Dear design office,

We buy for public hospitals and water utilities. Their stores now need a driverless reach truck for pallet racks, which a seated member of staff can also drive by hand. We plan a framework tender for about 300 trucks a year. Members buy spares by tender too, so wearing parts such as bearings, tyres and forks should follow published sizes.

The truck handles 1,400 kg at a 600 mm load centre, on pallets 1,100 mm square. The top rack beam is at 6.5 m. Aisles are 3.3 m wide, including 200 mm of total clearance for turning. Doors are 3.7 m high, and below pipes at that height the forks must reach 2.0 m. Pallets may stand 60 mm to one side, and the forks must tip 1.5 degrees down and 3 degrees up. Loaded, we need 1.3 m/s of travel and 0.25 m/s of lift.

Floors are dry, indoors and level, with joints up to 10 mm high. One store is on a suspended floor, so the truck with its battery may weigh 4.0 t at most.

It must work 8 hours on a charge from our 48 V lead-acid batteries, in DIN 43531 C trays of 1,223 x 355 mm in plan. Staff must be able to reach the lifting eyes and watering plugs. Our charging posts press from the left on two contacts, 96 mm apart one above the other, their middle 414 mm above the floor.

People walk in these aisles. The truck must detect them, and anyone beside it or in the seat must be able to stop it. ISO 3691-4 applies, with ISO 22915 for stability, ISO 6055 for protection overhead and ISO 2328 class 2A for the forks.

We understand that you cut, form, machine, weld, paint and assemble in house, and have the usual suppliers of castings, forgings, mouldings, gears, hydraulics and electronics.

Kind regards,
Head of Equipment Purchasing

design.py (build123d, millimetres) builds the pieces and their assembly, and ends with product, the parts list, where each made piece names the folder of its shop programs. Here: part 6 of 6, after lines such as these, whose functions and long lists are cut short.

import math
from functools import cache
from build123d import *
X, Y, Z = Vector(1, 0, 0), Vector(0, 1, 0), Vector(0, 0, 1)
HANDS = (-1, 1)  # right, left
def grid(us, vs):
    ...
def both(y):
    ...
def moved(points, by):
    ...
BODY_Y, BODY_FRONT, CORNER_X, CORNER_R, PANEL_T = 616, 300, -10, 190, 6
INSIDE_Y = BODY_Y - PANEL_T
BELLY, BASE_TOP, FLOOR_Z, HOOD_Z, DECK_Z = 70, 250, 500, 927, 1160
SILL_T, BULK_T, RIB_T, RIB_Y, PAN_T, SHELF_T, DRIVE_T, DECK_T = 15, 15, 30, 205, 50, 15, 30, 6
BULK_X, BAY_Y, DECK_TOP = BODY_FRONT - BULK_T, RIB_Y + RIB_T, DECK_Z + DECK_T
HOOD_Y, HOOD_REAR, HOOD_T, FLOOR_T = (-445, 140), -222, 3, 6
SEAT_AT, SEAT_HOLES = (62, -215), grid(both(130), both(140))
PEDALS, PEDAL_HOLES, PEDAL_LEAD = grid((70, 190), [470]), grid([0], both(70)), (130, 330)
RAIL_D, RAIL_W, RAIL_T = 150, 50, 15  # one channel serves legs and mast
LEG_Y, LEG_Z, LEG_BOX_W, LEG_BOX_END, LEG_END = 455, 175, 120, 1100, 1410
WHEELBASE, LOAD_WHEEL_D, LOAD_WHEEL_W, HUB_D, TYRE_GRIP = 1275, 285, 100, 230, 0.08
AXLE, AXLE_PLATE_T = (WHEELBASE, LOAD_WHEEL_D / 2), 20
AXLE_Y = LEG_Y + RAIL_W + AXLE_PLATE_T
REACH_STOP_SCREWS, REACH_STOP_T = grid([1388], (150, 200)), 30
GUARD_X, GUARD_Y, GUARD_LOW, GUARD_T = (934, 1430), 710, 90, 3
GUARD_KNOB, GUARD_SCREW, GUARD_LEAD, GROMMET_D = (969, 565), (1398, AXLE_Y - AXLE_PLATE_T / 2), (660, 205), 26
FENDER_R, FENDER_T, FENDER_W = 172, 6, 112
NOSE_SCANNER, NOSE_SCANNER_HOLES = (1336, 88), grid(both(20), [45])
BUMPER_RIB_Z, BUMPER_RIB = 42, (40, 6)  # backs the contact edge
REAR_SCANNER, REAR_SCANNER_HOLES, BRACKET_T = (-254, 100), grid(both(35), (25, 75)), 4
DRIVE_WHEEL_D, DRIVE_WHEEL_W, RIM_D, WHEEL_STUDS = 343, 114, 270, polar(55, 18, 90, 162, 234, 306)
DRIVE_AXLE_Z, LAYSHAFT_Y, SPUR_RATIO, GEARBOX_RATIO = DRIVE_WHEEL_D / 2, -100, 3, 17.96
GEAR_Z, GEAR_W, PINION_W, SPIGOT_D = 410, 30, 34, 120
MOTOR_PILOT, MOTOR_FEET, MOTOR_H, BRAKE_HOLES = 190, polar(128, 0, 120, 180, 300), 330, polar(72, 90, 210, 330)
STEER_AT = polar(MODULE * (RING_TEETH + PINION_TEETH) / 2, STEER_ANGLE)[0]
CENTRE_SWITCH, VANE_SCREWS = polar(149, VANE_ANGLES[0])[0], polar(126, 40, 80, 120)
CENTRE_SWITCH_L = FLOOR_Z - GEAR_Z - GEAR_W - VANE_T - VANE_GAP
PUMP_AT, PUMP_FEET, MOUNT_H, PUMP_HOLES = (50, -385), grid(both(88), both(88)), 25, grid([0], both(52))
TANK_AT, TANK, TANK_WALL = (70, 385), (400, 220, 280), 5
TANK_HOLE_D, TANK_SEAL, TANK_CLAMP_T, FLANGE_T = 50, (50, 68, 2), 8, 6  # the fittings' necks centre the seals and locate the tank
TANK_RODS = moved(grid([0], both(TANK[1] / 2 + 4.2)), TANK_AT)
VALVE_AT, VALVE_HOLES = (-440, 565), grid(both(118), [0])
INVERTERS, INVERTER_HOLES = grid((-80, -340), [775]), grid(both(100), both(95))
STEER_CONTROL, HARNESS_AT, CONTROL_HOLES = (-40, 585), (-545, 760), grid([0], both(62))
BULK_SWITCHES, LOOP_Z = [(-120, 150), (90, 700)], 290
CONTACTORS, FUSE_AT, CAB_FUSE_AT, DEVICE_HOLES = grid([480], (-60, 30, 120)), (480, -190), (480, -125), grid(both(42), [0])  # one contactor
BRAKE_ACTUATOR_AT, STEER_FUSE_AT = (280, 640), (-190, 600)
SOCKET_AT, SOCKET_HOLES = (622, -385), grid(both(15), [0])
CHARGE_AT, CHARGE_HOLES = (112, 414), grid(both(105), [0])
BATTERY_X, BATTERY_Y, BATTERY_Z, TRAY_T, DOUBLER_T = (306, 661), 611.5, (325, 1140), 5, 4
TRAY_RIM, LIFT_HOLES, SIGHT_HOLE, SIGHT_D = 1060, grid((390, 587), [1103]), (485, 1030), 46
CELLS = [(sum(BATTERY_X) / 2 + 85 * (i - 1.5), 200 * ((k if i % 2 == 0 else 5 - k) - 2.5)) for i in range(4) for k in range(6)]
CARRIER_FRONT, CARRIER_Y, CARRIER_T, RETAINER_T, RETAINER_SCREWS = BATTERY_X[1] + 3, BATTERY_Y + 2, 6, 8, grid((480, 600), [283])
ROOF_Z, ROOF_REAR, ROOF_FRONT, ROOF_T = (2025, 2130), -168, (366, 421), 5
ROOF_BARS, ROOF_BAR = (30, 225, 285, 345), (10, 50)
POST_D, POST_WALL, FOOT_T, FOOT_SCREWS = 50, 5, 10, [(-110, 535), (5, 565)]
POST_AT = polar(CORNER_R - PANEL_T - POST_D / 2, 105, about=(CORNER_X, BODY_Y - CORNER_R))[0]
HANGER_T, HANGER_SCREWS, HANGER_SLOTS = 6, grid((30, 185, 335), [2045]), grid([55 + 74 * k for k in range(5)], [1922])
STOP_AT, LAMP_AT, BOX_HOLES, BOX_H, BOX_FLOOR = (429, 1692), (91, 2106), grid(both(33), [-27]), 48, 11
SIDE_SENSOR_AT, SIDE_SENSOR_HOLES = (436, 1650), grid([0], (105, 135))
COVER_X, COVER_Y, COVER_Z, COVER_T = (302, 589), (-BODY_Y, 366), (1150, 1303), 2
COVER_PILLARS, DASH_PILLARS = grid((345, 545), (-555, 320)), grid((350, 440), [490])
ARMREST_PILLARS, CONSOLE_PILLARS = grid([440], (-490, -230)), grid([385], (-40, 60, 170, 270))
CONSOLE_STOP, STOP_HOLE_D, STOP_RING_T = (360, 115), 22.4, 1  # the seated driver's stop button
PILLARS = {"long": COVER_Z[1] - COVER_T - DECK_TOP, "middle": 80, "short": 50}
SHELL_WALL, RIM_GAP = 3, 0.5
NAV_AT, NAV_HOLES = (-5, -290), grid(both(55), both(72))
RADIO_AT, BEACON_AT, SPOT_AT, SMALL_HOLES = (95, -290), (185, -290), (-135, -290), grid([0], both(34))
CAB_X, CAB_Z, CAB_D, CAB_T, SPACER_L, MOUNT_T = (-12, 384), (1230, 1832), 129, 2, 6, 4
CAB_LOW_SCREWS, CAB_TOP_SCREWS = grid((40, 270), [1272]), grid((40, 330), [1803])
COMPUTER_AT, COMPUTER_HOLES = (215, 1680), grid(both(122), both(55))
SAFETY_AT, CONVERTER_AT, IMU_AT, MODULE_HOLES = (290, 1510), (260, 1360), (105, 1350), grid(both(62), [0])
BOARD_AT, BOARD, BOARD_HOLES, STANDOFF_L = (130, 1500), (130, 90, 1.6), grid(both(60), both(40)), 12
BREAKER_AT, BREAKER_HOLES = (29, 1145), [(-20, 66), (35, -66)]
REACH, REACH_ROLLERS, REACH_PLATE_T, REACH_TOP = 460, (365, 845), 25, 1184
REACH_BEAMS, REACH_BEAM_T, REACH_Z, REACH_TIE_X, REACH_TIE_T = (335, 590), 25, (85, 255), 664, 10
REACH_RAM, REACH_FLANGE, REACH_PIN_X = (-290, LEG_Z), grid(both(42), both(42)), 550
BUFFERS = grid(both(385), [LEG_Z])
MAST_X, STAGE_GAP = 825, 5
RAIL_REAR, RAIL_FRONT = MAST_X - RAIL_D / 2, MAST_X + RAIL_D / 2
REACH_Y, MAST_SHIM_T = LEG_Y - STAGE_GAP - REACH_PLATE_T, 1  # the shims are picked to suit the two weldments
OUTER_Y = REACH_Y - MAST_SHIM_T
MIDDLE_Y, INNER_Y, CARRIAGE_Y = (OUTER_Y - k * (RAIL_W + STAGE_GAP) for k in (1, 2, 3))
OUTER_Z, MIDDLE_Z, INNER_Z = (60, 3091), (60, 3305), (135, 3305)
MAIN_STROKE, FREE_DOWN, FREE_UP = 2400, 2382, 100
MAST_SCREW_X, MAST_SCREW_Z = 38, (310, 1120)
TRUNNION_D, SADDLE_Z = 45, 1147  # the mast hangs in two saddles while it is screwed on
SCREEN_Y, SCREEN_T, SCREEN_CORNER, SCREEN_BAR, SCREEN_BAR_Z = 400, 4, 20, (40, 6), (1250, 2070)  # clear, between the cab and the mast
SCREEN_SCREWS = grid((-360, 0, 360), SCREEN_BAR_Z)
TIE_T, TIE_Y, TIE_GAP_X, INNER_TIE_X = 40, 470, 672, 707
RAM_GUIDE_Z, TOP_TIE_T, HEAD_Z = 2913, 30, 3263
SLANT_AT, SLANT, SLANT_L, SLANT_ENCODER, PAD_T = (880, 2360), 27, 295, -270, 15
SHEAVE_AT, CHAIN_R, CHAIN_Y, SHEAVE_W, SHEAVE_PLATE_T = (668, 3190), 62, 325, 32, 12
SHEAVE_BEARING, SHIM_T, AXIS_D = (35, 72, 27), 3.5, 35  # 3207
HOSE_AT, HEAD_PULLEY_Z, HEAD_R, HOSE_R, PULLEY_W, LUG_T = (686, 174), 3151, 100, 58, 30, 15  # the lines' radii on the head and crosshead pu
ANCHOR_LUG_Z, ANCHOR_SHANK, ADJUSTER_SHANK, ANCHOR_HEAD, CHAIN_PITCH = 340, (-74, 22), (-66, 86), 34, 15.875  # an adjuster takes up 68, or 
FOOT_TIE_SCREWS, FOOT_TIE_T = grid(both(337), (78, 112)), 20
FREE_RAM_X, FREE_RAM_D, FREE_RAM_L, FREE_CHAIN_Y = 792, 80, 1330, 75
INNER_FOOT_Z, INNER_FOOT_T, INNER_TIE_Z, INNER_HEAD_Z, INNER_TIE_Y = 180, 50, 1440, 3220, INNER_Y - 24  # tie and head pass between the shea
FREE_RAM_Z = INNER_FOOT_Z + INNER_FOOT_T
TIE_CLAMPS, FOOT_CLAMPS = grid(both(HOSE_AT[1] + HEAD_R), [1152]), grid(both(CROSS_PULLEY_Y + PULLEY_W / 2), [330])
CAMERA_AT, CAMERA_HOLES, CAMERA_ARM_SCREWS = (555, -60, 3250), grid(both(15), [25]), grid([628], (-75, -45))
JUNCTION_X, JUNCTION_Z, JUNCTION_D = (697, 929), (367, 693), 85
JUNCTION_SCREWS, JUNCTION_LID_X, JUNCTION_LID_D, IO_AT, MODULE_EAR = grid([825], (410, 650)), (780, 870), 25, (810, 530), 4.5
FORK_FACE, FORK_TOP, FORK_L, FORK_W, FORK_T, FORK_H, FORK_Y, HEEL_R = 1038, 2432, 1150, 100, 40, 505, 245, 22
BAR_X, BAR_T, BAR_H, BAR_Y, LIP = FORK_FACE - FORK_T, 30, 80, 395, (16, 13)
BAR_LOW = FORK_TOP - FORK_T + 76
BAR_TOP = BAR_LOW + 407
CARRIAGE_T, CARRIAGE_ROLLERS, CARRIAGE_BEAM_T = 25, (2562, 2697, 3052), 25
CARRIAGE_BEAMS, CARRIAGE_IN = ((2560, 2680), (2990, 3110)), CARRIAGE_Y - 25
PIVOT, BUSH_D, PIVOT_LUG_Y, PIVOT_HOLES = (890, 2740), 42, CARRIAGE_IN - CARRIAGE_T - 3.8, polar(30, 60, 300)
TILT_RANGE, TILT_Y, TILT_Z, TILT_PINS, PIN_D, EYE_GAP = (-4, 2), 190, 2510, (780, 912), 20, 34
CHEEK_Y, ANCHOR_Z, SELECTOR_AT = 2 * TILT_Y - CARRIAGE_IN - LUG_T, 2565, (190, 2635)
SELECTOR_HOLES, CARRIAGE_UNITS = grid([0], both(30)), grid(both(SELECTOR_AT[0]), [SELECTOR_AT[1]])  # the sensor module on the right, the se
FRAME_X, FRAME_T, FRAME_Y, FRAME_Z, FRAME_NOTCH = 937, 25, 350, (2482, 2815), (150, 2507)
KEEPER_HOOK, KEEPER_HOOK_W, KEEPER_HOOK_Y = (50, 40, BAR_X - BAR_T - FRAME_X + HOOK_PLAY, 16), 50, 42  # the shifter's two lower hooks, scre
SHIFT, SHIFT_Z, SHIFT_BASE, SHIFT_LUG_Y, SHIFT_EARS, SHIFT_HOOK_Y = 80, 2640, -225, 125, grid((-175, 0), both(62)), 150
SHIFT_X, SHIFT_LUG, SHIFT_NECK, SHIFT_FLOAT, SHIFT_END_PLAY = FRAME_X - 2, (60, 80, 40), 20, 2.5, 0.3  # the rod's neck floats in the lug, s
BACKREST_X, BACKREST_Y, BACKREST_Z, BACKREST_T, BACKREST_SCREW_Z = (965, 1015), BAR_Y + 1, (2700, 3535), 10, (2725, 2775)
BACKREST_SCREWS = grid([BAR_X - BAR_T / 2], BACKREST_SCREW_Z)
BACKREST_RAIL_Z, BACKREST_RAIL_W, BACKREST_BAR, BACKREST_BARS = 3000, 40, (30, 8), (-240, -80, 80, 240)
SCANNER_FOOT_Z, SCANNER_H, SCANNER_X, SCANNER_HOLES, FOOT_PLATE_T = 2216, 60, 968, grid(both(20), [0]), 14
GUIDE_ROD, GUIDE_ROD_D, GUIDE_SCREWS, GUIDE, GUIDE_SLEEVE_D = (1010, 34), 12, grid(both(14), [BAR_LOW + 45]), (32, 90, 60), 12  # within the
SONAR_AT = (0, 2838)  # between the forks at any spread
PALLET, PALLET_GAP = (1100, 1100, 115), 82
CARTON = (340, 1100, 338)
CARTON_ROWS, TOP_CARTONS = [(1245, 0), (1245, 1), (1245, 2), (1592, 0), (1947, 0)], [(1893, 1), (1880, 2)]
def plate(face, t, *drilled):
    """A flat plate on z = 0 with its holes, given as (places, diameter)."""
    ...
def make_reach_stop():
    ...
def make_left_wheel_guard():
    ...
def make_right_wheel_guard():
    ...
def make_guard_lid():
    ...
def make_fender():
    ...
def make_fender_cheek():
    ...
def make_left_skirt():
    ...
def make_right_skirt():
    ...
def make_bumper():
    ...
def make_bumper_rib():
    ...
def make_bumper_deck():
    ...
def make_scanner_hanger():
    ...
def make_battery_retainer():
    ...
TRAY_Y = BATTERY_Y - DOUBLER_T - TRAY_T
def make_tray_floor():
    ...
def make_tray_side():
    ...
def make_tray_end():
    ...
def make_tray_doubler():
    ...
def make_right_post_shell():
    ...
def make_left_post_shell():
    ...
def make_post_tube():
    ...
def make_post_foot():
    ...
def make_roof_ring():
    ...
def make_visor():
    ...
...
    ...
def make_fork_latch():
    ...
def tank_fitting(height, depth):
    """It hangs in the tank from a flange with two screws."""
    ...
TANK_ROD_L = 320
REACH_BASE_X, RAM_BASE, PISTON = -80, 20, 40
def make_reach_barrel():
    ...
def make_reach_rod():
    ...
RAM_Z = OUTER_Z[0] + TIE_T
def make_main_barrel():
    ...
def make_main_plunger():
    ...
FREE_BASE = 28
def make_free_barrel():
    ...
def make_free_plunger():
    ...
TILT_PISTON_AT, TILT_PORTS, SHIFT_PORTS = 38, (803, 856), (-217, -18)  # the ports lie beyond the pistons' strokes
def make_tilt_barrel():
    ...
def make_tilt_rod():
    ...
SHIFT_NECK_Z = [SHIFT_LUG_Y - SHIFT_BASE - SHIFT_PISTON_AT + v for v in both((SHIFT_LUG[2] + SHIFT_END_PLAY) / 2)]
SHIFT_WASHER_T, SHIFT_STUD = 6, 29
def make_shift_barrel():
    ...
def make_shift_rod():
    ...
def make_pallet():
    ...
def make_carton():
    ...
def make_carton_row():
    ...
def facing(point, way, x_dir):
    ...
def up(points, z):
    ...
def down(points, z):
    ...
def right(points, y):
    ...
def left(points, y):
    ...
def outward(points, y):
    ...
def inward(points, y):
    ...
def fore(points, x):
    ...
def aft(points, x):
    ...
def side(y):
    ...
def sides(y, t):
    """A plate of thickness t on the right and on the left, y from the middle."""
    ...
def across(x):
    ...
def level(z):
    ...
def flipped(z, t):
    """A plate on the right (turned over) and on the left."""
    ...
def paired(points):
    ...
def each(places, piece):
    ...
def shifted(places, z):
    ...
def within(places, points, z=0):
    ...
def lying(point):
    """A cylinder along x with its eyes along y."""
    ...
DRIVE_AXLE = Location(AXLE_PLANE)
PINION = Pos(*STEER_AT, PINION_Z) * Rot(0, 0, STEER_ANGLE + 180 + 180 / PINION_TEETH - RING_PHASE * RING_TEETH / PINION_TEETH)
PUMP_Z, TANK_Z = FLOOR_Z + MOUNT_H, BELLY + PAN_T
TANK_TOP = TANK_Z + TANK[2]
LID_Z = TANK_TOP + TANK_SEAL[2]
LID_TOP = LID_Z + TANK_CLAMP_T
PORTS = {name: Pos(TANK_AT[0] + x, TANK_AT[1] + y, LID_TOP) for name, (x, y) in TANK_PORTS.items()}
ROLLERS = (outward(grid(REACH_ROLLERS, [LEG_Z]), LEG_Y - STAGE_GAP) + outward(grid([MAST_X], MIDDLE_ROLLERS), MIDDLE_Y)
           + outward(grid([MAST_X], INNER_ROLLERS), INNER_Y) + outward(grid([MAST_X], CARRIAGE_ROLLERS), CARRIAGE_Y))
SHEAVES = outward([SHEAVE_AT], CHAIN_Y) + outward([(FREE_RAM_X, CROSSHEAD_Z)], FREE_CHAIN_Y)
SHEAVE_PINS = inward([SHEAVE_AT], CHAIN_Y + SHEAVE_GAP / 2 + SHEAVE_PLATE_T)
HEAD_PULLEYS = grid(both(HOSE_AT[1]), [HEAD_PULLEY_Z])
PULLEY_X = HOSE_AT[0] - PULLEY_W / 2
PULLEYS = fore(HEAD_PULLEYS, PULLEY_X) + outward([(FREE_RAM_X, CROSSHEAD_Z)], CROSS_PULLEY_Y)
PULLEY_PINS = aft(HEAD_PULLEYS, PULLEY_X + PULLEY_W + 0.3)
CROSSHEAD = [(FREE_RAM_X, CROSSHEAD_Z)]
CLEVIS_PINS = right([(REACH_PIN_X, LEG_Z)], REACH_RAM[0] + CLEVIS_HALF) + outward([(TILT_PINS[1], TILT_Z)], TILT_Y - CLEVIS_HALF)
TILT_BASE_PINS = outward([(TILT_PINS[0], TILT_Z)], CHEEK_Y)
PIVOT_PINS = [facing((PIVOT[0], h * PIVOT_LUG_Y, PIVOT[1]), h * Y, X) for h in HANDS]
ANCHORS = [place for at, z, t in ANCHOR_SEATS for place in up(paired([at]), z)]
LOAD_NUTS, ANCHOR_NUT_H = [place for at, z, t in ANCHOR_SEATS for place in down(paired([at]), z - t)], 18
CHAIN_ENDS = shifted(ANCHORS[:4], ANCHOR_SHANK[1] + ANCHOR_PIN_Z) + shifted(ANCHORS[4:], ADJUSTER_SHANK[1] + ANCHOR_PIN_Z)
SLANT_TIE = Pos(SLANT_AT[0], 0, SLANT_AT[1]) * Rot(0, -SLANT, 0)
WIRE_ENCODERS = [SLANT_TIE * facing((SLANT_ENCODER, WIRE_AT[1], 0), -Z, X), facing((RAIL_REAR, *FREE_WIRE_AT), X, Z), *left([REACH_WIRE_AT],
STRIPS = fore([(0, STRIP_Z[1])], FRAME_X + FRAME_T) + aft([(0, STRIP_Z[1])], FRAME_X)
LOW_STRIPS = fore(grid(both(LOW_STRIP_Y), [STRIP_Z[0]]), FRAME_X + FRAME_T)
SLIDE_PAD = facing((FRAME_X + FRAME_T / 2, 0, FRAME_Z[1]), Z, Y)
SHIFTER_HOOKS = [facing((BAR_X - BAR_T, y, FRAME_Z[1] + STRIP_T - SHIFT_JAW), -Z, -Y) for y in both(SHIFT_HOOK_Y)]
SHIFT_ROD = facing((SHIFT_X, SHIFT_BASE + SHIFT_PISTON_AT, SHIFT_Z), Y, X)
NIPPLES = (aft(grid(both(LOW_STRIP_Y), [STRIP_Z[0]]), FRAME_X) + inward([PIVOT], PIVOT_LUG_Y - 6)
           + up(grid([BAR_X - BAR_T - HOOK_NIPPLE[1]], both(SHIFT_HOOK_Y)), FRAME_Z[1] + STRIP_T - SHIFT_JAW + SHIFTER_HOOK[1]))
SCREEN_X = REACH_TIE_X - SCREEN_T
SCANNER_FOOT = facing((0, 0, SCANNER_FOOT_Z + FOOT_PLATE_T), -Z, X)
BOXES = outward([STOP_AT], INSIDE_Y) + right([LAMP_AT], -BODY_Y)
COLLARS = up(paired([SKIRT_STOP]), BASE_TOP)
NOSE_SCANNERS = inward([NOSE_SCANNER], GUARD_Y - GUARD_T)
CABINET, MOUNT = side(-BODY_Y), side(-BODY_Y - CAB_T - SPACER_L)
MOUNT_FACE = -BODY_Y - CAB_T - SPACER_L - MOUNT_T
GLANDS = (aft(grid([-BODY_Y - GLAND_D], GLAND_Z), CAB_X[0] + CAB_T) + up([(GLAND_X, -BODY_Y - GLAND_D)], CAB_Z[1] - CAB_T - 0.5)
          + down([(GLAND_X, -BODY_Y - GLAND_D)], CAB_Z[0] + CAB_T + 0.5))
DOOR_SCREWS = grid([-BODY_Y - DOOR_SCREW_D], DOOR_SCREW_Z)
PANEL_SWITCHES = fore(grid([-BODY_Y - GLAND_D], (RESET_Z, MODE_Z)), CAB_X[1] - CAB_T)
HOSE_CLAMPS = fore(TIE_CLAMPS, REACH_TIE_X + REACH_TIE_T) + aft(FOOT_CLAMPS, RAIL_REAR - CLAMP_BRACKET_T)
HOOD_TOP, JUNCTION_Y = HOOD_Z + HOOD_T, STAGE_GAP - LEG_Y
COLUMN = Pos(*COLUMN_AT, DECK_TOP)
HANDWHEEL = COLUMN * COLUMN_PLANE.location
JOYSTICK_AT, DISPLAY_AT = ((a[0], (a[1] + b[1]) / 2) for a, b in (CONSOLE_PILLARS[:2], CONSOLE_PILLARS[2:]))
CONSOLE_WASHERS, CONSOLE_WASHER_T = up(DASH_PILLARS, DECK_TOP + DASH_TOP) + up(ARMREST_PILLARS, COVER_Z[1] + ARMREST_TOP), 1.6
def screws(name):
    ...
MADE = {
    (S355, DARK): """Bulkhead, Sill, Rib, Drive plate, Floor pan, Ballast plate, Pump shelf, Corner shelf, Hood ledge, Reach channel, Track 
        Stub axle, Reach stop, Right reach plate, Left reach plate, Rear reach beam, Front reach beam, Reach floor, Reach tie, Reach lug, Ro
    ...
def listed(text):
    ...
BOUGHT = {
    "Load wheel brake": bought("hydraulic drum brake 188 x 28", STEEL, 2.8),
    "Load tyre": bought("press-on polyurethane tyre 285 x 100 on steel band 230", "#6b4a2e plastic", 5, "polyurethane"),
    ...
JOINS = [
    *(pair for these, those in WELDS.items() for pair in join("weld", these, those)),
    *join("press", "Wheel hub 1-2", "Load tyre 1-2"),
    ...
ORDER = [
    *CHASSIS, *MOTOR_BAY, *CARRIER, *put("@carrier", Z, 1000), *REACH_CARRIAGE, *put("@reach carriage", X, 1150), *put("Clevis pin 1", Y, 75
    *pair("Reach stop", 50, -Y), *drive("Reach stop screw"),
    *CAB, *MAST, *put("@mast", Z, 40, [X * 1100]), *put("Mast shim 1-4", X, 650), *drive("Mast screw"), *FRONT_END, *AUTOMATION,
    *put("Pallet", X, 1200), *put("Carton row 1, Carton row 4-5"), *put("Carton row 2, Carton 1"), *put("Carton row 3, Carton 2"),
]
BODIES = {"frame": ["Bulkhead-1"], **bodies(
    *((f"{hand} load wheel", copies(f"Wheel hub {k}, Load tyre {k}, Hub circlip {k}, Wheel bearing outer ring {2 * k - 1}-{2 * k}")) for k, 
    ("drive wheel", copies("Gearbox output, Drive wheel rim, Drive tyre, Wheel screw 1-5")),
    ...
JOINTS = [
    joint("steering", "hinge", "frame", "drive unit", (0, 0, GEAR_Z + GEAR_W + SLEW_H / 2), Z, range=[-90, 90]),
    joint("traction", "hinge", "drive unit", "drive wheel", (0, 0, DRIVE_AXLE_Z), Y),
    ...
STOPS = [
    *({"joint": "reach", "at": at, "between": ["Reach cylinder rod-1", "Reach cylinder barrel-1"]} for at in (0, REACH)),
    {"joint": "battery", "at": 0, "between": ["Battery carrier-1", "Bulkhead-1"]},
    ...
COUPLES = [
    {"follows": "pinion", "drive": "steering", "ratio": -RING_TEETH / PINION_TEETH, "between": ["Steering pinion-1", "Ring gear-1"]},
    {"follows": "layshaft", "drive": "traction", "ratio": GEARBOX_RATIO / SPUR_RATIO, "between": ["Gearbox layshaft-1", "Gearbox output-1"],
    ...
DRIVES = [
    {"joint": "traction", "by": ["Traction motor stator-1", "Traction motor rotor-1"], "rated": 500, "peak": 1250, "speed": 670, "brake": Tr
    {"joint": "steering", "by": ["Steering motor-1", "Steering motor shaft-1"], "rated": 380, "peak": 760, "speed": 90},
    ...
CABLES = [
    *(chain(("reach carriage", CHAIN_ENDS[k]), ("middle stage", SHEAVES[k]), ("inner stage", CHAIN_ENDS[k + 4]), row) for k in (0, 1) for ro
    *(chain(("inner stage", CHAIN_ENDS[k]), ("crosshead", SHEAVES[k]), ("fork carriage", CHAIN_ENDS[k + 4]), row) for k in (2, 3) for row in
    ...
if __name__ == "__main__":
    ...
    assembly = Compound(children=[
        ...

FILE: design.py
        Pos(0, LAYSHAFT_Y) * make_gearbox_layshaft(),  # Gearbox layshaft-1
        DRIVE_AXLE * make_gearbox_output(),  # Gearbox output-1
        DRIVE_AXLE * make_drive_rim(),  # Drive wheel rim-1
        DRIVE_AXLE * tyre(RIM_D, DRIVE_WHEEL_D, *both(DRIVE_WHEEL_W / 2)),  # Drive tyre-1
        level(GEAR_Z) * make_ring_gear(),  # Ring gear-1
        level(GEAR_Z + GEAR_W) * make_steering_vane(),  # Steering vane-1
        level(GEAR_Z + GEAR_W) * make_slewing_inner(),  # Slewing bearing inner ring-1
        level(GEAR_Z + GEAR_W) * make_slewing_outer(),  # Slewing bearing outer ring-1
        level(FLOOR_Z) * make_traction_stator(),  # Traction motor stator-1
        level(FLOOR_Z + MOTOR_BODY_H) * make_traction_shield(),  # Traction motor end shield-1
        level(FLOOR_Z) * make_traction_rotor(),  # Traction motor rotor-1
        level(FLOOR_Z + MOTOR_H) * make_brake_magnet(),  # Brake magnet-1
        level(FLOOR_Z + MOTOR_H) * make_brake_disc(),  # Brake disc-1
        Pos(*STEER_AT, FLOOR_Z) * make_steering_case(),  # Steering motor-1
        PINION * make_steering_shaft(),  # Steering motor shaft-1
        PINION * Pos(0, 0, KEY_Z) * make_key(),  # Pinion key-1
        PINION * make_steering_pinion(),  # Steering pinion-1
        PINION * Pos(0, 0, -4) * make_pinion_washer(),  # Pinion washer-1
        Pos(*CENTRE_SWITCH, FLOOR_Z) * threaded_sensor(12, CENTRE_SWITCH_L, 14),  # Centre switch-1
        *each(aft(BULK_SWITCHES[:1], BULK_X), threaded_sensor(12, REACH_BEAMS[0] - BULK_X - 2, 14)),  # Reach switch
        *each(aft(BULK_SWITCHES[1:], BULK_X), threaded_sensor(18, BULK_T - 1, 26)),  # Battery switch
        *each(up(moved(PUMP_FEET, PUMP_AT), FLOOR_Z), make_rubber_mount()),  # Rubber mount
        Pos(*PUMP_AT, PUMP_Z) * make_pump_motor(),  # Pump motor-1
        Pos(*PUMP_AT, PUMP_Z + PUMP_BODY_H) * make_pump_shield(),  # Pump motor end shield-1
        *each(down([PUMP_AT], PUMP_Z), make_gear_pump()),  # Gear pump
        Pos(*TANK_AT, TANK_Z) * make_oil_tank(),  # Oil tank-1
        *each(shifted(PORTS.values(), TANK_TOP - LID_TOP), sleeve(*TANK_SEAL[:2], -0.2, TANK_SEAL[2] + 0.2)),  # Tank seal
        level(LID_Z) * make_tank_clamp(),  # Tank clamp-1
        *each(up(TANK_RODS, LID_TOP + 15), plate(Face(Wire.make_circle(4)), -TANK_ROD_L)),  # Tank rod
        *each(up(TANK_RODS, LID_TOP), make_nut(8, 13, 6.8)),  # Tank nut
        PORTS["filter"] * tank_fitting(46, 160),  # Return filter-1
        PORTS["filler"] * tank_fitting(40, 120),  # Filler cap-1
        PORTS["suction"] * tank_fitting(40, 270),  # Suction strainer-1
        *each(aft([VALVE_AT], BULK_X), make_valve_block()),  # Valve block
        *each(aft(INVERTERS, BULK_X), make_inverter()),  # Motor controller
        *each(aft([STEER_CONTROL], BULK_X), unit((130, 100, 50), CONTROL_HOLES, 6, 12)),  # Steering controller
        *each(aft([STEER_FUSE_AT], BULK_X), unit((60, 40, 40), DEVICE_HOLES, 6, 12)),  # Steering fuse
        *each(aft([BRAKE_ACTUATOR_AT], BULK_X), unit((90, 100, 80), CONTROL_HOLES, 6, 12)),  # Brake actuator
        *each(aft([HARNESS_AT], BULK_X), unit((90, 100, 55), CONTROL_HOLES, 6, 12)),  # Harness junction
        lying((REACH_BASE_X, *REACH_RAM)) * make_reach_barrel(),  # Reach cylinder barrel-1
        lying((REACH_BASE_X + RAM_BASE, *REACH_RAM)) * make_reach_rod(),  # Reach cylinder rod-1
        *each(fore(BUFFERS, BODY_FRONT), make_buffer()),  # Reach buffer
        *each(sides(LEG_Y + RAIL_W - RAIL_T - REACH_STOP_T, REACH_STOP_T), make_reach_stop()),  # Reach stop
        side(-REACH_Y) * make_right_reach_plate(),  # Right reach plate-1
        side(REACH_Y) * make_left_reach_plate(),  # Left reach plate-1
        across(REACH_BEAMS[0]) * make_rear_reach_beam(),  # Rear reach beam-1
        across(REACH_BEAMS[1]) * make_front_reach_beam(),  # Front reach beam-1
        level(REACH_Z[0] + 8) * make_reach_floor(),  # Reach floor-1
        across(REACH_TIE_X) * make_reach_tie(),  # Reach tie-1
        *each(outward(grid([MAST_X], MAST_SCREW_Z), OUTER_Y), make_mast_shim()),  # Mast shim
        *each([Pos(REACH_PIN_X, REACH_RAM[0], LEG_Z) * place for place in sides(EYE_GAP / 2, LUG_T)], make_reach_lug()),  # Reach lug
        *each(ROLLERS, make_roller_stub()),  # Roller stub
        *each([place * Rot(0, 0, 90) for place in ROLLERS[:4]] + ROLLERS[4:], make_roller_core()),  # Roller core
        *each(ROLLERS, make_roller_ring()),  # Roller ring
        *each(CLEVIS_PINS, make_clevis_pin()),  # Clevis pin
        *each(shifted(CLEVIS_PINS, CLEVIS_GRIP) + shifted(TILT_BASE_PINS, TILT_GRIP), make_circlip(PIN_D)),  # Small circlip
        *each([Pos(MAST_X, h * OUTER_Y) * Rot(0, 0, 90 + 90 * h) for h in HANDS], make_outer_rail()),  # Outer rail
        level(OUTER_Z[0]) * make_mast_foot(),  # Mast foot-1
        *each(outward([(MAST_X, SADDLE_Z + TRUNNION_D / 2)], OUTER_Y), make_mast_trunnion()),  # Mast trunnion
        *each([level(z) for z in SCREEN_BAR_Z], make_screen_bar()),  # Screen bar
        across(SCREEN_X) * make_mast_screen(),  # Mast screen-1
        *each(aft(SCREEN_SCREWS, SCREEN_X), sleeve(6.4, 18, 0, CONSOLE_WASHER_T)),  # Screen washer
        *each(sides(OUTER_Y, PAD_T), make_tie_pad()),  # Tie pad
        SLANT_TIE * make_slant_tie(),  # Slant tie-1
        *each(sides(OUTER_Y, PAD_T), make_lashing_pad()),  # Lashing pad
        *each(flipped(RAM_GUIDE_Z, TIE_T), make_ram_guide()),  # Ram guide
        *each(sides(445, LUG_T), make_tie_web()),  # Tie web
        level(OUTER_Z[1] - TOP_TIE_T) * make_top_tie(),  # Top tie-1
        *each(up(RAMS, RAM_Z), make_main_barrel()),  # Main ram barrel
        *each(up(RAMS, RAM_Z + 2 * RAM_BASE), make_main_plunger()),  # Main ram plunger
        Pos(MAST_X, -MIDDLE_Y) * make_right_middle_rail(),  # Right middle rail-1
        Pos(MAST_X, MIDDLE_Y) * Rot(0, 0, 180) * make_left_middle_rail(),  # Left middle rail-1
        level(HEAD_Z) * make_mast_head(),  # Mast head-1
        *each(sides(CHAIN_Y - SHEAVE_GAP / 2 - SHEAVE_PLATE_T, SHEAVE_PLATE_T) + sides(CHAIN_Y + SHEAVE_GAP / 2, SHEAVE_PLATE_T), make_sheave_plate()),  # Sheave plate
        *each(fore(HEAD_PULLEYS, PULLEY_X - 0.3 - LUG_T), make_pulley_lug()),  # Pulley lug
        across(RAIL_REAR - FOOT_TIE_T) * make_foot_tie(),  # Foot tie-1
        *each([Pos(MAST_X, h * INNER_Y) * Rot(0, 0, 90 + 90 * h) for h in HANDS], make_inner_rail()),  # Inner rail
        level(INNER_FOOT_Z) * make_inner_foot(),  # Inner foot-1
        *each(flipped(ANCHOR_LUG_Z, TOP_TIE_T), make_anchor_lug()),  # Anchor lug
        *each(aft(FOOT_CLAMPS, RAIL_REAR), make_clamp_bracket()),  # Clamp bracket
        *each(HOSE_CLAMPS, make_hose_clamp()),  # Hose clamp
        level(INNER_TIE_Z) * make_inner_tie(),  # Inner tie-1
        across(RAIL_REAR - TOP_TIE_T) * make_inner_head(),  # Inner head-1
        Pos(FREE_RAM_X, 0, FREE_RAM_Z) * make_free_barrel(),  # Free ram barrel-1
        Pos(FREE_RAM_X, 0, FREE_RAM_Z + FREE_BASE + FREE_DOWN / 2) * make_free_plunger(),  # Free ram plunger-1
        *each(SHEAVES, make_chain_sheave()),  # Chain sheave
        *each(shifted(SHEAVES, -SHEAVE_BEARING[2] / 2), bearing_ring(SHEAVE_BEARING, False)),  # Sheave bearing inner ring

        *each(shifted(SHEAVES, -SHEAVE_BEARING[2] / 2), bearing_ring(SHEAVE_BEARING, True)),  # Sheave bearing outer ring
        *each(shifted(SHEAVES, -SHEAVE_STACK / 2) + shifted(SHEAVES, SHEAVE_BEARING[2] / 2), make_sheave_shim()),  # Sheave shim
        *each(SHEAVE_PINS, make_sheave_pin()),  # Sheave pin
        PULLEYS[0] * make_ram_hose_pulley(),  # Ram hose pulley-1
        PULLEYS[1] * make_head_pulley(),  # Head pulley-1
        *each(PULLEYS[2:], make_hose_pulley()),  # Hose pulley
        *each(PULLEY_PINS, make_pulley_pin()),  # Pulley pin
        *each(left(CROSSHEAD, 0), make_crosshead_pin()),  # Crosshead pin
        *each(shifted(SHEAVE_PINS, SHEAVE_GRIP) + shifted(PULLEY_PINS, PULLEY_GRIP) + outward(CROSSHEAD, CROSS_GRIP / 2), make_circlip(AXIS_D)),  # Large circlip
        *each(ANCHORS[:4], make_anchor(ANCHOR_SHANK)),  # Chain anchor
        *each(ANCHORS[4:], make_anchor(ADJUSTER_SHANK)),  # Chain adjuster
        *each(ANCHORS + LOAD_NUTS, make_nut(20, 30, ANCHOR_NUT_H)),  # Anchor nut
        *each(shifted(LOAD_NUTS, ANCHOR_NUT_H), make_nut(20, 30, 10)),  # Anchor lock nut
        *each(CHAIN_ENDS[0:2] + CHAIN_ENDS[4:6], make_chain_end()),  # Main chain end
        *each(CHAIN_ENDS[2:4] + CHAIN_ENDS[6:8], make_chain_end()),  # Free chain end
        *each(WIRE_ENCODERS, make_wire_encoder()),  # Draw wire encoder
        Location() * make_camera_arm(),  # Camera arm-1
        *each(aft([CAMERA_AT[1:]], CAMERA_AT[0]), make_camera()),  # Mast camera
        side(JUNCTION_Y) * make_junction_base(),  # Junction base-1
        *each(right([IO_AT], JUNCTION_Y - MOUNT_T), unit((104, 90, 60), MODULE_HOLES, 4, MODULE_EAR)),  # Mast module
        facing((0, JUNCTION_Y - JUNCTION_D, 0), Y, X) * make_junction_cover(),  # Junction cover-1
        *each(sides(CARRIAGE_IN, CARRIAGE_T), make_carriage_plate()),  # Carriage plate
        across(BEAM_X) * make_lower_carriage_beam(),  # Lower carriage beam-1
        across(BEAM_X) * make_upper_carriage_beam(),  # Upper carriage beam-1
        level(ANCHOR_Z) * make_chain_lug(),  # Chain lug-1
        *each(sides(CHEEK_Y, LUG_T), make_tilt_cheek()),  # Tilt cheek
        *each(outward([PIVOT], CARRIAGE_IN), make_pivot_bush()),  # Pivot bush
        *each(aft(CARRIAGE_UNITS[:1], BEAM_X), unit((64, 40, 40), SELECTOR_HOLES, 6, 6)),  # Carriage module
        *each(aft(CARRIAGE_UNITS[1:], BEAM_X), unit((64, 40, 62), SELECTOR_HOLES, 6, 6)),  # Selector valve
        *each([lying((TILT_PINS[0], y, TILT_Z)) for y in both(TILT_Y)], make_tilt_barrel()),  # Tilt cylinder barrel
        *each([lying((TILT_PINS[0] + TILT_PISTON_AT, y, TILT_Z)) for y in both(TILT_Y)], make_tilt_rod()),  # Tilt cylinder rod
        *each(TILT_BASE_PINS, make_tilt_pin()),  # Tilt pin
        across(FRAME_X) * make_tilt_frame(),  # Tilt frame-1
        *each([Pos(PIVOT[0], 0, PIVOT[1]) * place for place in sides(PIVOT_LUG_Y, CARRIAGE_T)], make_pivot_lug()),  # Pivot lug
        *each([Pos(TILT_PINS[1], y, TILT_Z) * place for y in both(TILT_Y) for place in sides(EYE_GAP / 2, LUG_T)], make_tilt_lug()),  # Tilt lug
        *each(PIVOT_PINS, make_pivot_pin()),  # Pivot pin
        *each(STRIPS, make_wear_strip()),  # Wear strip
        *each(LOW_STRIPS, make_lower_wear_strip()),  # Lower wear strip
        *each(NIPPLES, make_grease_nipple()),  # Grease nipple
        SLIDE_PAD * make_slide_pad(),  # Slide pad-1
        facing((SHIFT_X, SHIFT_BASE, SHIFT_Z), Y, X) * make_shift_barrel(),  # Shift cylinder barrel-1
        SHIFT_ROD * make_shift_rod(),  # Shift cylinder rod-1
        facing((SHIFT_X, SHIFT_LUG_Y, SHIFT_Z), Y, X) * make_shift_lug(),  # Shift lug-1
        SHIFT_ROD * Pos(0, 0, SHIFT_NECK_Z[1]) * sleeve(17, 40, 0, SHIFT_WASHER_T),  # Shift washer-1
        SHIFT_ROD * Pos(0, 0, SHIFT_NECK_Z[1] + SHIFT_WASHER_T) * make_shift_nut(),  # Shift nut-1
        facing((BAR_X, 0, BAR_TOP), Z, Y) * make_upper_fork_bar(),  # Upper fork bar-1
        facing((BAR_X, 0, BAR_LOW), -Z, -Y) * make_lower_fork_bar(),  # Lower fork bar-1
        *each([Pos(BAR_X - BAR_T / 2, h * BAR_Y) * Rot(0, 0, 90 * h) for h in HANDS], make_shifter_post()),  # Shifter post
        across(BAR_X - BAR_T) * make_shifter_web(),  # Shifter web-1
        *each(SHIFTER_HOOKS, make_shifter_hook()),  # Shifter hook
        *each([facing((BAR_X - BAR_T, y, FRAME_Z[0] + KEEPER_HOOK[1]), Z, Y) for y in both(KEEPER_HOOK_Y)], make_lower_shifter_hook()),  # Lower shifter hook
        *each(fore([SONAR_AT], BAR_X), threaded_sensor(18, BAR_T - 1, 30)),  # Ultrasonic sensor
        *each(up(grid([FORK_FACE], both(FORK_Y)), FORK_TOP), make_fork()),  # Fork
        *each(up(grid([FORK_FACE + LATCH_AT[0]], both(FORK_Y)), FORK_TOP + LATCH_SEAT), make_fork_latch()),  # Fork latch
        *each(outward(BACKREST_SCREWS, BAR_Y), sleeve(13, 19, 0, BACKREST_Y - BAR_Y)),  # Backrest shim
        Location() * make_backrest_frame(),  # Backrest frame-1
        *each(right([(sum(BACKREST_X) / 2, BACKREST_RAIL_Z)], BACKREST_Y), make_backrest_rail()),  # Backrest rail
        *each(up(grid([sum(BACKREST_X) / 2], BACKREST_BARS), BACKREST_RAIL_Z + BACKREST_T), make_backrest_bar()),  # Backrest bar
        *each(fore([(0, GUIDE_SCREWS[0][1])], BAR_X), make_scanner_guide()),  # Scanner guide
        *each(fore(GUIDE_SCREWS, BAR_X), sleeve(8.4, GUIDE_SLEEVE_D - 0.1, 0, GUIDE[0])),  # Guide sleeve
        *each(up(paired([GUIDE_ROD]), SCANNER_FOOT_Z + FOOT_PLATE_T), make_scanner_rod()),  # Scanner rod
        *each(up(paired([GUIDE_ROD]), GUIDE_TOP), sleeve(5.3, 15, 0, ROD_WASHER_T)),  # Rod washer
        SCANNER_FOOT * make_scanner_foot(),  # Scanner foot-1
        Pos(SCANNER_X, 0, SCANNER_FOOT_Z + FOOT_PLATE_T) * make_pallet_scanner(),  # Pallet scanner-1
        level(BATTERY_Z[0]) * make_tray_floor(),  # Tray floor-1
        *each([across(BATTERY_X[0]), across(BATTERY_X[1] - TRAY_T)], make_tray_side()),  # Tray side
        *each(sides(TRAY_Y, TRAY_T), make_tray_end()),  # Tray end
        *each(sides(TRAY_Y + TRAY_T, DOUBLER_T), make_tray_doubler()),  # Tray doubler
        *each(up(CELLS, BATTERY_Z[0] + TRAY_T), make_cell()),  # Battery cell
        *each(outward([SIGHT_HOLE], TRAY_Y), make_level_indicator()),  # Level indicator
        *each(sides(CARRIER_Y, RETAINER_T), make_battery_retainer()),  # Battery retainer
        Location() * make_right_post_shell(),  # Right post shell-1
        Location() * make_left_post_shell(),  # Left post shell-1
        *each(up(paired([POST_AT]), FLOOR_Z + FOOT_T), make_post_tube()),  # Post tube
        *each(flipped(FLOOR_Z, FOOT_T), make_post_foot()),  # Post foot
        Location() * make_roof_ring(),  # Roof ring-1
        Pos(ROOF_FRONT[0], 0, ROOF_Z[0] + 3) * Rot(0, math.degrees(math.atan2(ROOF_FRONT[1] - ROOF_FRONT[0], ROOF_Z[1] - ROOF_Z[0])), 0) * make_visor(),  # Visor-1
        *each(right(grid(ROOF_BARS, [ROOF_Z[1] - ROOF_T]), INSIDE_Y), make_roof_bar()),  # Roof bar
        level(ROOF_Z[1] - ROOF_T) * make_roof_plate(),  # Roof plate-1
        level(DECK_Z) * make_deck(),  # Deck-1
        level(HOOD_Z - PANEL_T) * make_side_shelf(),  # Side shelf-1
        level(HOOD_Z) * make_pump_hatch(),  # Pump hatch-1
        level(FLOOR_Z) * make_floor_plate(),  # Floor plate-1
        level(FLOOR_Z + FLOOR_T) * make_floor_hatch(),  # Floor hatch-1
        Pos(*PEDAL_LEAD, FLOOR_Z) * make_grommet(FLOOR_T),  # Floor grommet-1
        Pos(*PEDALS[0], FLOOR_Z + FLOOR_T) * make_pedal(master_cylinder=True),  # Brake pedal-1
        Pos(*PEDALS[1], FLOOR_Z + FLOOR_T) * make_pedal(),  # Pedal-1
        Location() * make_motor_hood(),  # Motor hood-1
        Location() * make_motor_cover(),  # Motor cover-1
        Pos(*SEAT_AT, HOOD_TOP) * make_seat(),  # Seat-1
        *each(up(CONTACTORS, DECK_TOP), make_contactor()),  # Contactor
        Pos(*FUSE_AT, DECK_TOP) * unit((60, 40, 40), DEVICE_HOLES, 6, 6),  # Main fuse-1
        Pos(*CAB_FUSE_AT, DECK_TOP) * unit((60, 40, 40), DEVICE_HOLES, 6, 6),  # Cabinet fuse-1
        Pos(*SOCKET_AT, DECK_TOP) * make_battery_socket(),  # Battery socket-1
        Pos(*SOCKET_AT, DECK_TOP) * make_battery_plug(),  # Battery plug-1
        COLUMN * make_steering_column(),  # Steering column-1
        HANDWHEEL * make_handwheel(),  # Handwheel-1
        *each(up(COVER_PILLARS + DASH_PILLARS, DECK_TOP), make_pillar(PILLARS["long"])),  # Long pillar
        *each(up(CONSOLE_PILLARS, COVER_Z[1]), make_pillar(PILLARS["middle"])),  # Middle pillar
        *each(up(ARMREST_PILLARS, COVER_Z[1]), make_pillar(PILLARS["short"])),  # Short pillar
        facing((0, 0, COVER_Z[1]), -Z, X) * make_electrics_cover(),  # Electrics cover-1
        level(DECK_TOP) * make_dashboard(),  # Dashboard-1
        level(COVER_Z[1]) * make_armrest(),  # Armrest-1
        level(COVER_Z[1]) * make_console(),  # Console-1
        *each(CONSOLE_WASHERS, sleeve(6.4, 18, 0, CONSOLE_WASHER_T)),  # Console washer
        Pos(*JOYSTICK_AT, COVER_Z[1] + CONSOLE_TOP) * make_joystick(),  # Joystick-1
        Pos(*DISPLAY_AT, COVER_Z[1] + CONSOLE_TOP) * make_display(),  # Display-1
        Pos(*CONSOLE_STOP, COVER_Z[1] + CONSOLE_TOP) * sleeve(STOP_HOLE_D, 60, 0, STOP_RING_T),  # Stop ring-1
        Pos(*CONSOLE_STOP, COVER_Z[1] + CONSOLE_TOP - SHELL_WALL) * make_contact_block(),  # Stop contact block-1
        Location() * make_right_skirt(),  # Right skirt-1
        Location() * make_left_skirt(),  # Left skirt-1
        *each(COLLARS, make_stop_collar()),  # Stop collar
        Location() * make_right_wheel_guard(),  # Right wheel guard-1
        Location() * make_left_wheel_guard(),  # Left wheel guard-1
        *each(fore([(h * GUARD_LEAD[0], GUARD_LEAD[1]) for h in HANDS], GUARD_X[0]), make_grommet(GUARD_T)),  # Guard grommet
        *each(flipped(BASE_TOP, GUARD_T), make_guard_lid()),  # Guard lid
        *each(outward([AXLE], AXLE_Y + LOAD_WHEEL_W / 2 + 5), make_fender()),  # Fender
        *each([Pos(AXLE[0], 0, AXLE[1]) * place for place in sides(AXLE_Y + (LOAD_WHEEL_W - FENDER_W) / 2 + 5, GUARD_T)], make_fender_cheek()),  # Fender cheek
        *each(up(paired([GUARD_KNOB]), BASE_TOP + GUARD_T), make_star_knob()),  # Star knob
        *each(NOSE_SCANNERS, scanner((60, 62, 60), NOSE_SCANNER_HOLES, 4)),  # Nose safety scanner
        Location() * make_bumper(),  # Bumper-1
        level(BASE_TOP) * make_bumper_deck(),  # Bumper deck-1
        level(BUMPER_RIB_Z) * make_bumper_rib(),  # Bumper rib-1
        Location() * make_contact_edge(),  # Contact edge-1
        Location() * make_scanner_hanger(),  # Scanner hanger-1
        *each(aft([(0, REAR_SCANNER[1])], REAR_SCANNER[0]), scanner((102, 100, 104), REAR_SCANNER_HOLES, 5)),  # Rear safety scanner
        *each(left([CHARGE_AT], BODY_Y), make_charge_block()),  # Charging block
        *each(within(left([CHARGE_AT], BODY_Y), CHARGE_BARS, CHARGE_H), make_charge_bar()),  # Charging bar
        *each(sides(INSIDE_Y - HANGER_T, HANGER_T), make_hanger_plate()),  # Hanger plate
        *each(BOXES, make_button_box()),  # Button box
        *each(shifted(BOXES[:2], BOX_H) + shifted(COLLARS, 6) + up([CONSOLE_STOP], COVER_Z[1] + CONSOLE_TOP + STOP_RING_T), make_stop_button()),  # Emergency stop button
        BOXES[2] * Pos(0, 0, BOX_H) * make_lamp_lens(),  # Status lamp-1
        *each(inward([SIDE_SENSOR_AT], INSIDE_Y - HANGER_T), make_side_sensor()),  # Side camera
        Pos(*NAV_AT, ROOF_Z[1]) * make_navigator(),  # Navigation camera-1
        Pos(*RADIO_AT, ROOF_Z[1]) * make_radio(),  # Radio-1
        Pos(*BEACON_AT, ROOF_Z[1]) * make_beacon_base(),  # Beacon base-1
        Pos(*BEACON_AT, ROOF_Z[1]) * make_beacon_dome(),  # Beacon dome-1
        Pos(*SPOT_AT, ROOF_Z[1]) * make_spot_lamp(),  # Spot lamp-1
        *each(right([BREAKER_AT], -INSIDE_Y), make_grommet(PANEL_T)),  # Post grommet
        *each(right([BREAKER_AT], -BODY_Y), make_breaker_box()),  # Breaker box
        *each(right([BREAKER_AT], -BODY_Y - BREAKER_H), make_breaker_window()),  # Breaker window
        CABINET * make_cabinet(),  # Cabinet-1
        *each(fore(DOOR_SCREWS, CAB_X[0] + 2 * CAB_T) + aft(DOOR_SCREWS, CAB_X[1] - 2 * CAB_T), make_clinch_nut()),  # Door nut
        *each(right(CAB_TOP_SCREWS, -INSIDE_Y) + right(CAB_LOW_SCREWS + CAB_TOP_SCREWS, -BODY_Y - CAB_T), make_spacer()),  # Spacer
        MOUNT * make_mounting_plate(),  # Mounting plate-1
        *each(right([COMPUTER_AT], MOUNT_FACE), make_computer()),  # Computer
        *each(right([SAFETY_AT], MOUNT_FACE), unit((104, 90, 90), MODULE_HOLES, 4)),  # Safety controller
        *each(right([CONVERTER_AT], MOUNT_FACE), unit((104, 98, 42), MODULE_HOLES, 4)),  # Converter
        *each(right([IMU_AT], MOUNT_FACE), unit((44, 50, 26), SMALL_HOLES, 4)),  # Inertial unit
        *each(within([MOUNT], moved(BOARD_HOLES, BOARD_AT)), plate(Face(Wire.make_circle(2.1)), STANDOFF_L, ([(0, 0)], 3))),  # Standoff
        MOUNT * Pos(*BOARD_AT, STANDOFF_L) * make_safety_board(),  # Safety board-1
        *each(GLANDS, make_gland()),  # Cable gland
        *each(shifted(GLANDS, -CAB_T - 10), make_nut(20, 30, 10)),  # Gland nut
        PANEL_SWITCHES[0] * make_panel_switch(),  # Reset button-1
        PANEL_SWITCHES[1] * make_panel_switch(key=True),  # Mode switch-1
        *each(shifted(PANEL_SWITCHES, -CAB_T), make_contact_block()),  # Contact block
        facing((0, -BODY_Y - CAB_D, 0), Y, X) * make_cabinet_door(),  # Cabinet door-1
        Pos(FORK_FACE + 1, 0, FORK_TOP - PALLET_GAP) * make_pallet(),  # Pallet-1
        *each([Pos(x, 0, FORK_TOP - PALLET_GAP + PALLET[2] + k * CARTON[2]) for x, k in CARTON_ROWS], make_carton_row()),  # Carton row
        *each([Pos(x, -CARTON[1] / 3, FORK_TOP - PALLET_GAP + PALLET[2] + k * CARTON[2]) for x, k in TOP_CARTONS], make_carton()),  # Carton
        *screws("Load brake screw"),  # Load brake screw
        *screws("Axle screw"),  # Axle screw
        *screws("Wheel screw"),  # Wheel screw
        *screws("Inner ring screw"),  # Inner ring screw
        *screws("Vane screw"),  # Vane screw
        *screws("Outer ring screw"),  # Outer ring screw
        *screws("Motor screw"),  # Motor screw
        *screws("Brake screw"),  # Brake screw
        *screws("Steering motor screw"),  # Steering motor screw
        *screws("Pinion screw"),  # Pinion screw
        *screws("Pump screw"),  # Pump screw
        *screws("Pump motor screw"),  # Pump motor screw
        *screws("Valve screw"),  # Valve screw
        *screws("Inverter screw"),  # Inverter screw
        *screws("Actuator screw"),  # Actuator screw
        *screws("Flange screw"),  # Flange screw
        *screws("Loop clamp screw"),  # Loop clamp screw
        *screws("Reach cylinder screw"),  # Reach cylinder screw
        *screws("Reach stop screw"),  # Reach stop screw
        *screws("Mast screw"),  # Mast screw
        *screws("Screen screw"),  # Screen screw
        *screws("Ram foot screw"),  # Ram foot screw
        *screws("Free ram screw"),  # Free ram screw
        *screws("Ram head screw"),  # Ram head screw
        *screws("Hose clamp screw"),  # Hose clamp screw
        *screws("Foot tie screw"),  # Foot tie screw
        *screws("Encoder screw"),  # Encoder screw
        *screws("Camera screw"),  # Camera screw
        *screws("Camera arm screw"),  # Camera arm screw
        *screws("Carriage unit screw"),  # Carriage unit screw
        *screws("Pivot screw"),  # Pivot screw
        *screws("Strip screw"),  # Strip screw
        *screws("Shifter hook screw"),  # Shifter hook screw
        *screws("Shift cylinder screw"),  # Shift cylinder screw
        *screws("Shift lug screw"),  # Shift lug screw
        *screws("Backrest screw"),  # Backrest screw
        *screws("Guide screw"),  # Guide screw
        *screws("Pallet scanner screw"),  # Pallet scanner screw
        *screws("Scanner rod screw"),  # Scanner rod screw
        *screws("Rod stop screw"),  # Rod stop screw
        *screws("Junction screw"),  # Junction screw
        *screws("Mast module screw"),  # Mast module screw
        *screws("Junction cover screw"),  # Junction cover screw
        *screws("Post screw"),  # Post screw
        *screws("Deck screw"),  # Deck screw
        *screws("Floor screw"),  # Floor screw
        *screws("Hatch screw"),  # Hatch screw
        *screws("Pedal screw"),  # Pedal screw

        *screws("Seat screw"),  # Seat screw
        *screws("Hood screw"),  # Hood screw
        *screws("Deck unit screw"),  # Deck unit screw
        *screws("Deck pillar screw"),  # Deck pillar screw
        *screws("Cover pillar screw"),  # Cover pillar screw
        *screws("Cover screw"),  # Cover screw
        *screws("Console screw"),  # Console screw
        *screws("Retainer screw"),  # Retainer screw
        *screws("Skirt screw"),  # Skirt screw
        *screws("Collar screw"),  # Collar screw
        *screws("Nose scanner screw"),  # Nose scanner screw
        *screws("Guard screw"),  # Guard screw
        *screws("Rear scanner screw"),  # Rear scanner screw
        *screws("Scanner hanger screw"),  # Scanner hanger screw
        *screws("Bumper screw"),  # Bumper screw
        *screws("Contact screw"),  # Contact screw
        *screws("Contact bar screw"),  # Contact bar screw
        *screws("Hanger screw"),  # Hanger screw
        *screws("Box screw"),  # Box screw
        *screws("Side sensor screw"),  # Side sensor screw
        *screws("Roof screw"),  # Roof screw
        *screws("Breaker screw"),  # Breaker screw
        *screws("Cabinet screw"),  # Cabinet screw
        *screws("Low cabinet screw"),  # Low cabinet screw
        *screws("Module screw"),  # Module screw
        *screws("Board screw"),  # Board screw
        *screws("Door screw"),  # Door screw
    ])

    product = {
        "name": "Autonomous reach truck forklift",
        "yearly": 300,
        "pieces": {
            **{name: {"folder": name.lower().replace(" ", "_"), "material": material, "finish": finish} for (material, finish), names in MADE.items() for name in listed(names)},
            **BOUGHT,
        },
        "bodies": BODIES,
        "joins": JOINS,
        "joints": JOINTS,
        "stops": STOPS,
        "loops": [{"between": [f"tilt rod {k}", "tilt frame"], "at": [TILT_PINS[1], y, TILT_Z], "axis": [0, 1, 0]} for k, y in enumerate(both(TILT_Y), 1)],
        "couples": COUPLES,
        "rolls": {"along": [1, 0, 0], "wheels": [["traction", "Drive tyre-1"], ["right load wheel", "Load tyre-1"], ["left load wheel", "Load tyre-2"]], "driven_by": "traction"},
        "drives": DRIVES,
        "tools": [{"on": "Pallet-1", "at": [FORK_FACE + 600, 0, FORK_TOP], "payload_kg": 1400}],
        # 48 V rail: 24 cells of 465 Ah, battery plug 320 A, fuse 300 A, two main contactors of 400 A in series. It feeds, by 50 mm2 leads:
        #   traction controller (350 A): traction motor, its encoder and temperature sensor, and the brake (1 A output)
        #   pump controller (350 A): pump motor and its encoder; the two controllers share 320 A over CAN
        #   steering fuse (50 A) and controller: steering motor, its encoder and the centre switch, which the vane covers on one lock
        #   ahead of the contactors: cabinet fuse (20 A), breaker (16 A) and isolated converter; the charging bars (200 A) through the third contactor
        # 24 V rail: converter, 14 A, through the safety board and its 10 A fuse. It feeds:
        #   computer: navigation, side and mast cameras, radio, inertial unit, lamps, and the CAN bus to all controllers
        #   safety controller: five stop buttons in two channels, three low scanners, contact edge, reset button, mode switch, and the relays' and contactors' mirror contacts
        #   harness junction: valve coils, lift pressure sensor, brake actuator, charging contactor, reach and battery switches, handwheel, joystick, display, pedals, seat switch
        #   mast module: three draw-wire encoders and the carriage module
        #   carriage module: position sensors of the tilt and shift cylinders, pallet scanner, ultrasonic sensor, selector valve
        # Each safe output of the safety controller holds one force-guided relay of the safety board, and each relay one main contactor; valves and brake actuator are fed
        # through both contactors' auxiliary contacts. Either channel stops the drives and closes all three brakes. A stop stays until all mirror contacts are shut and reset is pressed.
        # The level indicators live on their cells.
        # Leads of 10 and less in black are cables of several cores; hose ends, lugs and plugs are left out
        "cables": CABLES,
        "order": ORDER,
        "show": [
            {"move": {"traction": 200}, "seconds": 0.9},
            {"move": {"main lift": 1250, "steering": 50}, "seconds": 1.1},
            {"move": {"reach": REACH, "side shift": 60, "tilt": -3}, "seconds": 0.9},
            {"move": {"main lift": 0, "steering": 0, "side shift": 0, "tilt": 0}, "seconds": 1.1},
            {"move": {"free lift": -2000}, "seconds": 1.1},
            {"move": {"free lift": 0, "reach": 0, "traction": 0}, "seconds": 1.2},
        ],
        "carries": [{"on": ["Fork-1", "Fork-2"], "newtons": 13730}],
        "spec": {"grams": 3590000, "volts": 48, "run_hours": 8, "watts": 2200},
    }
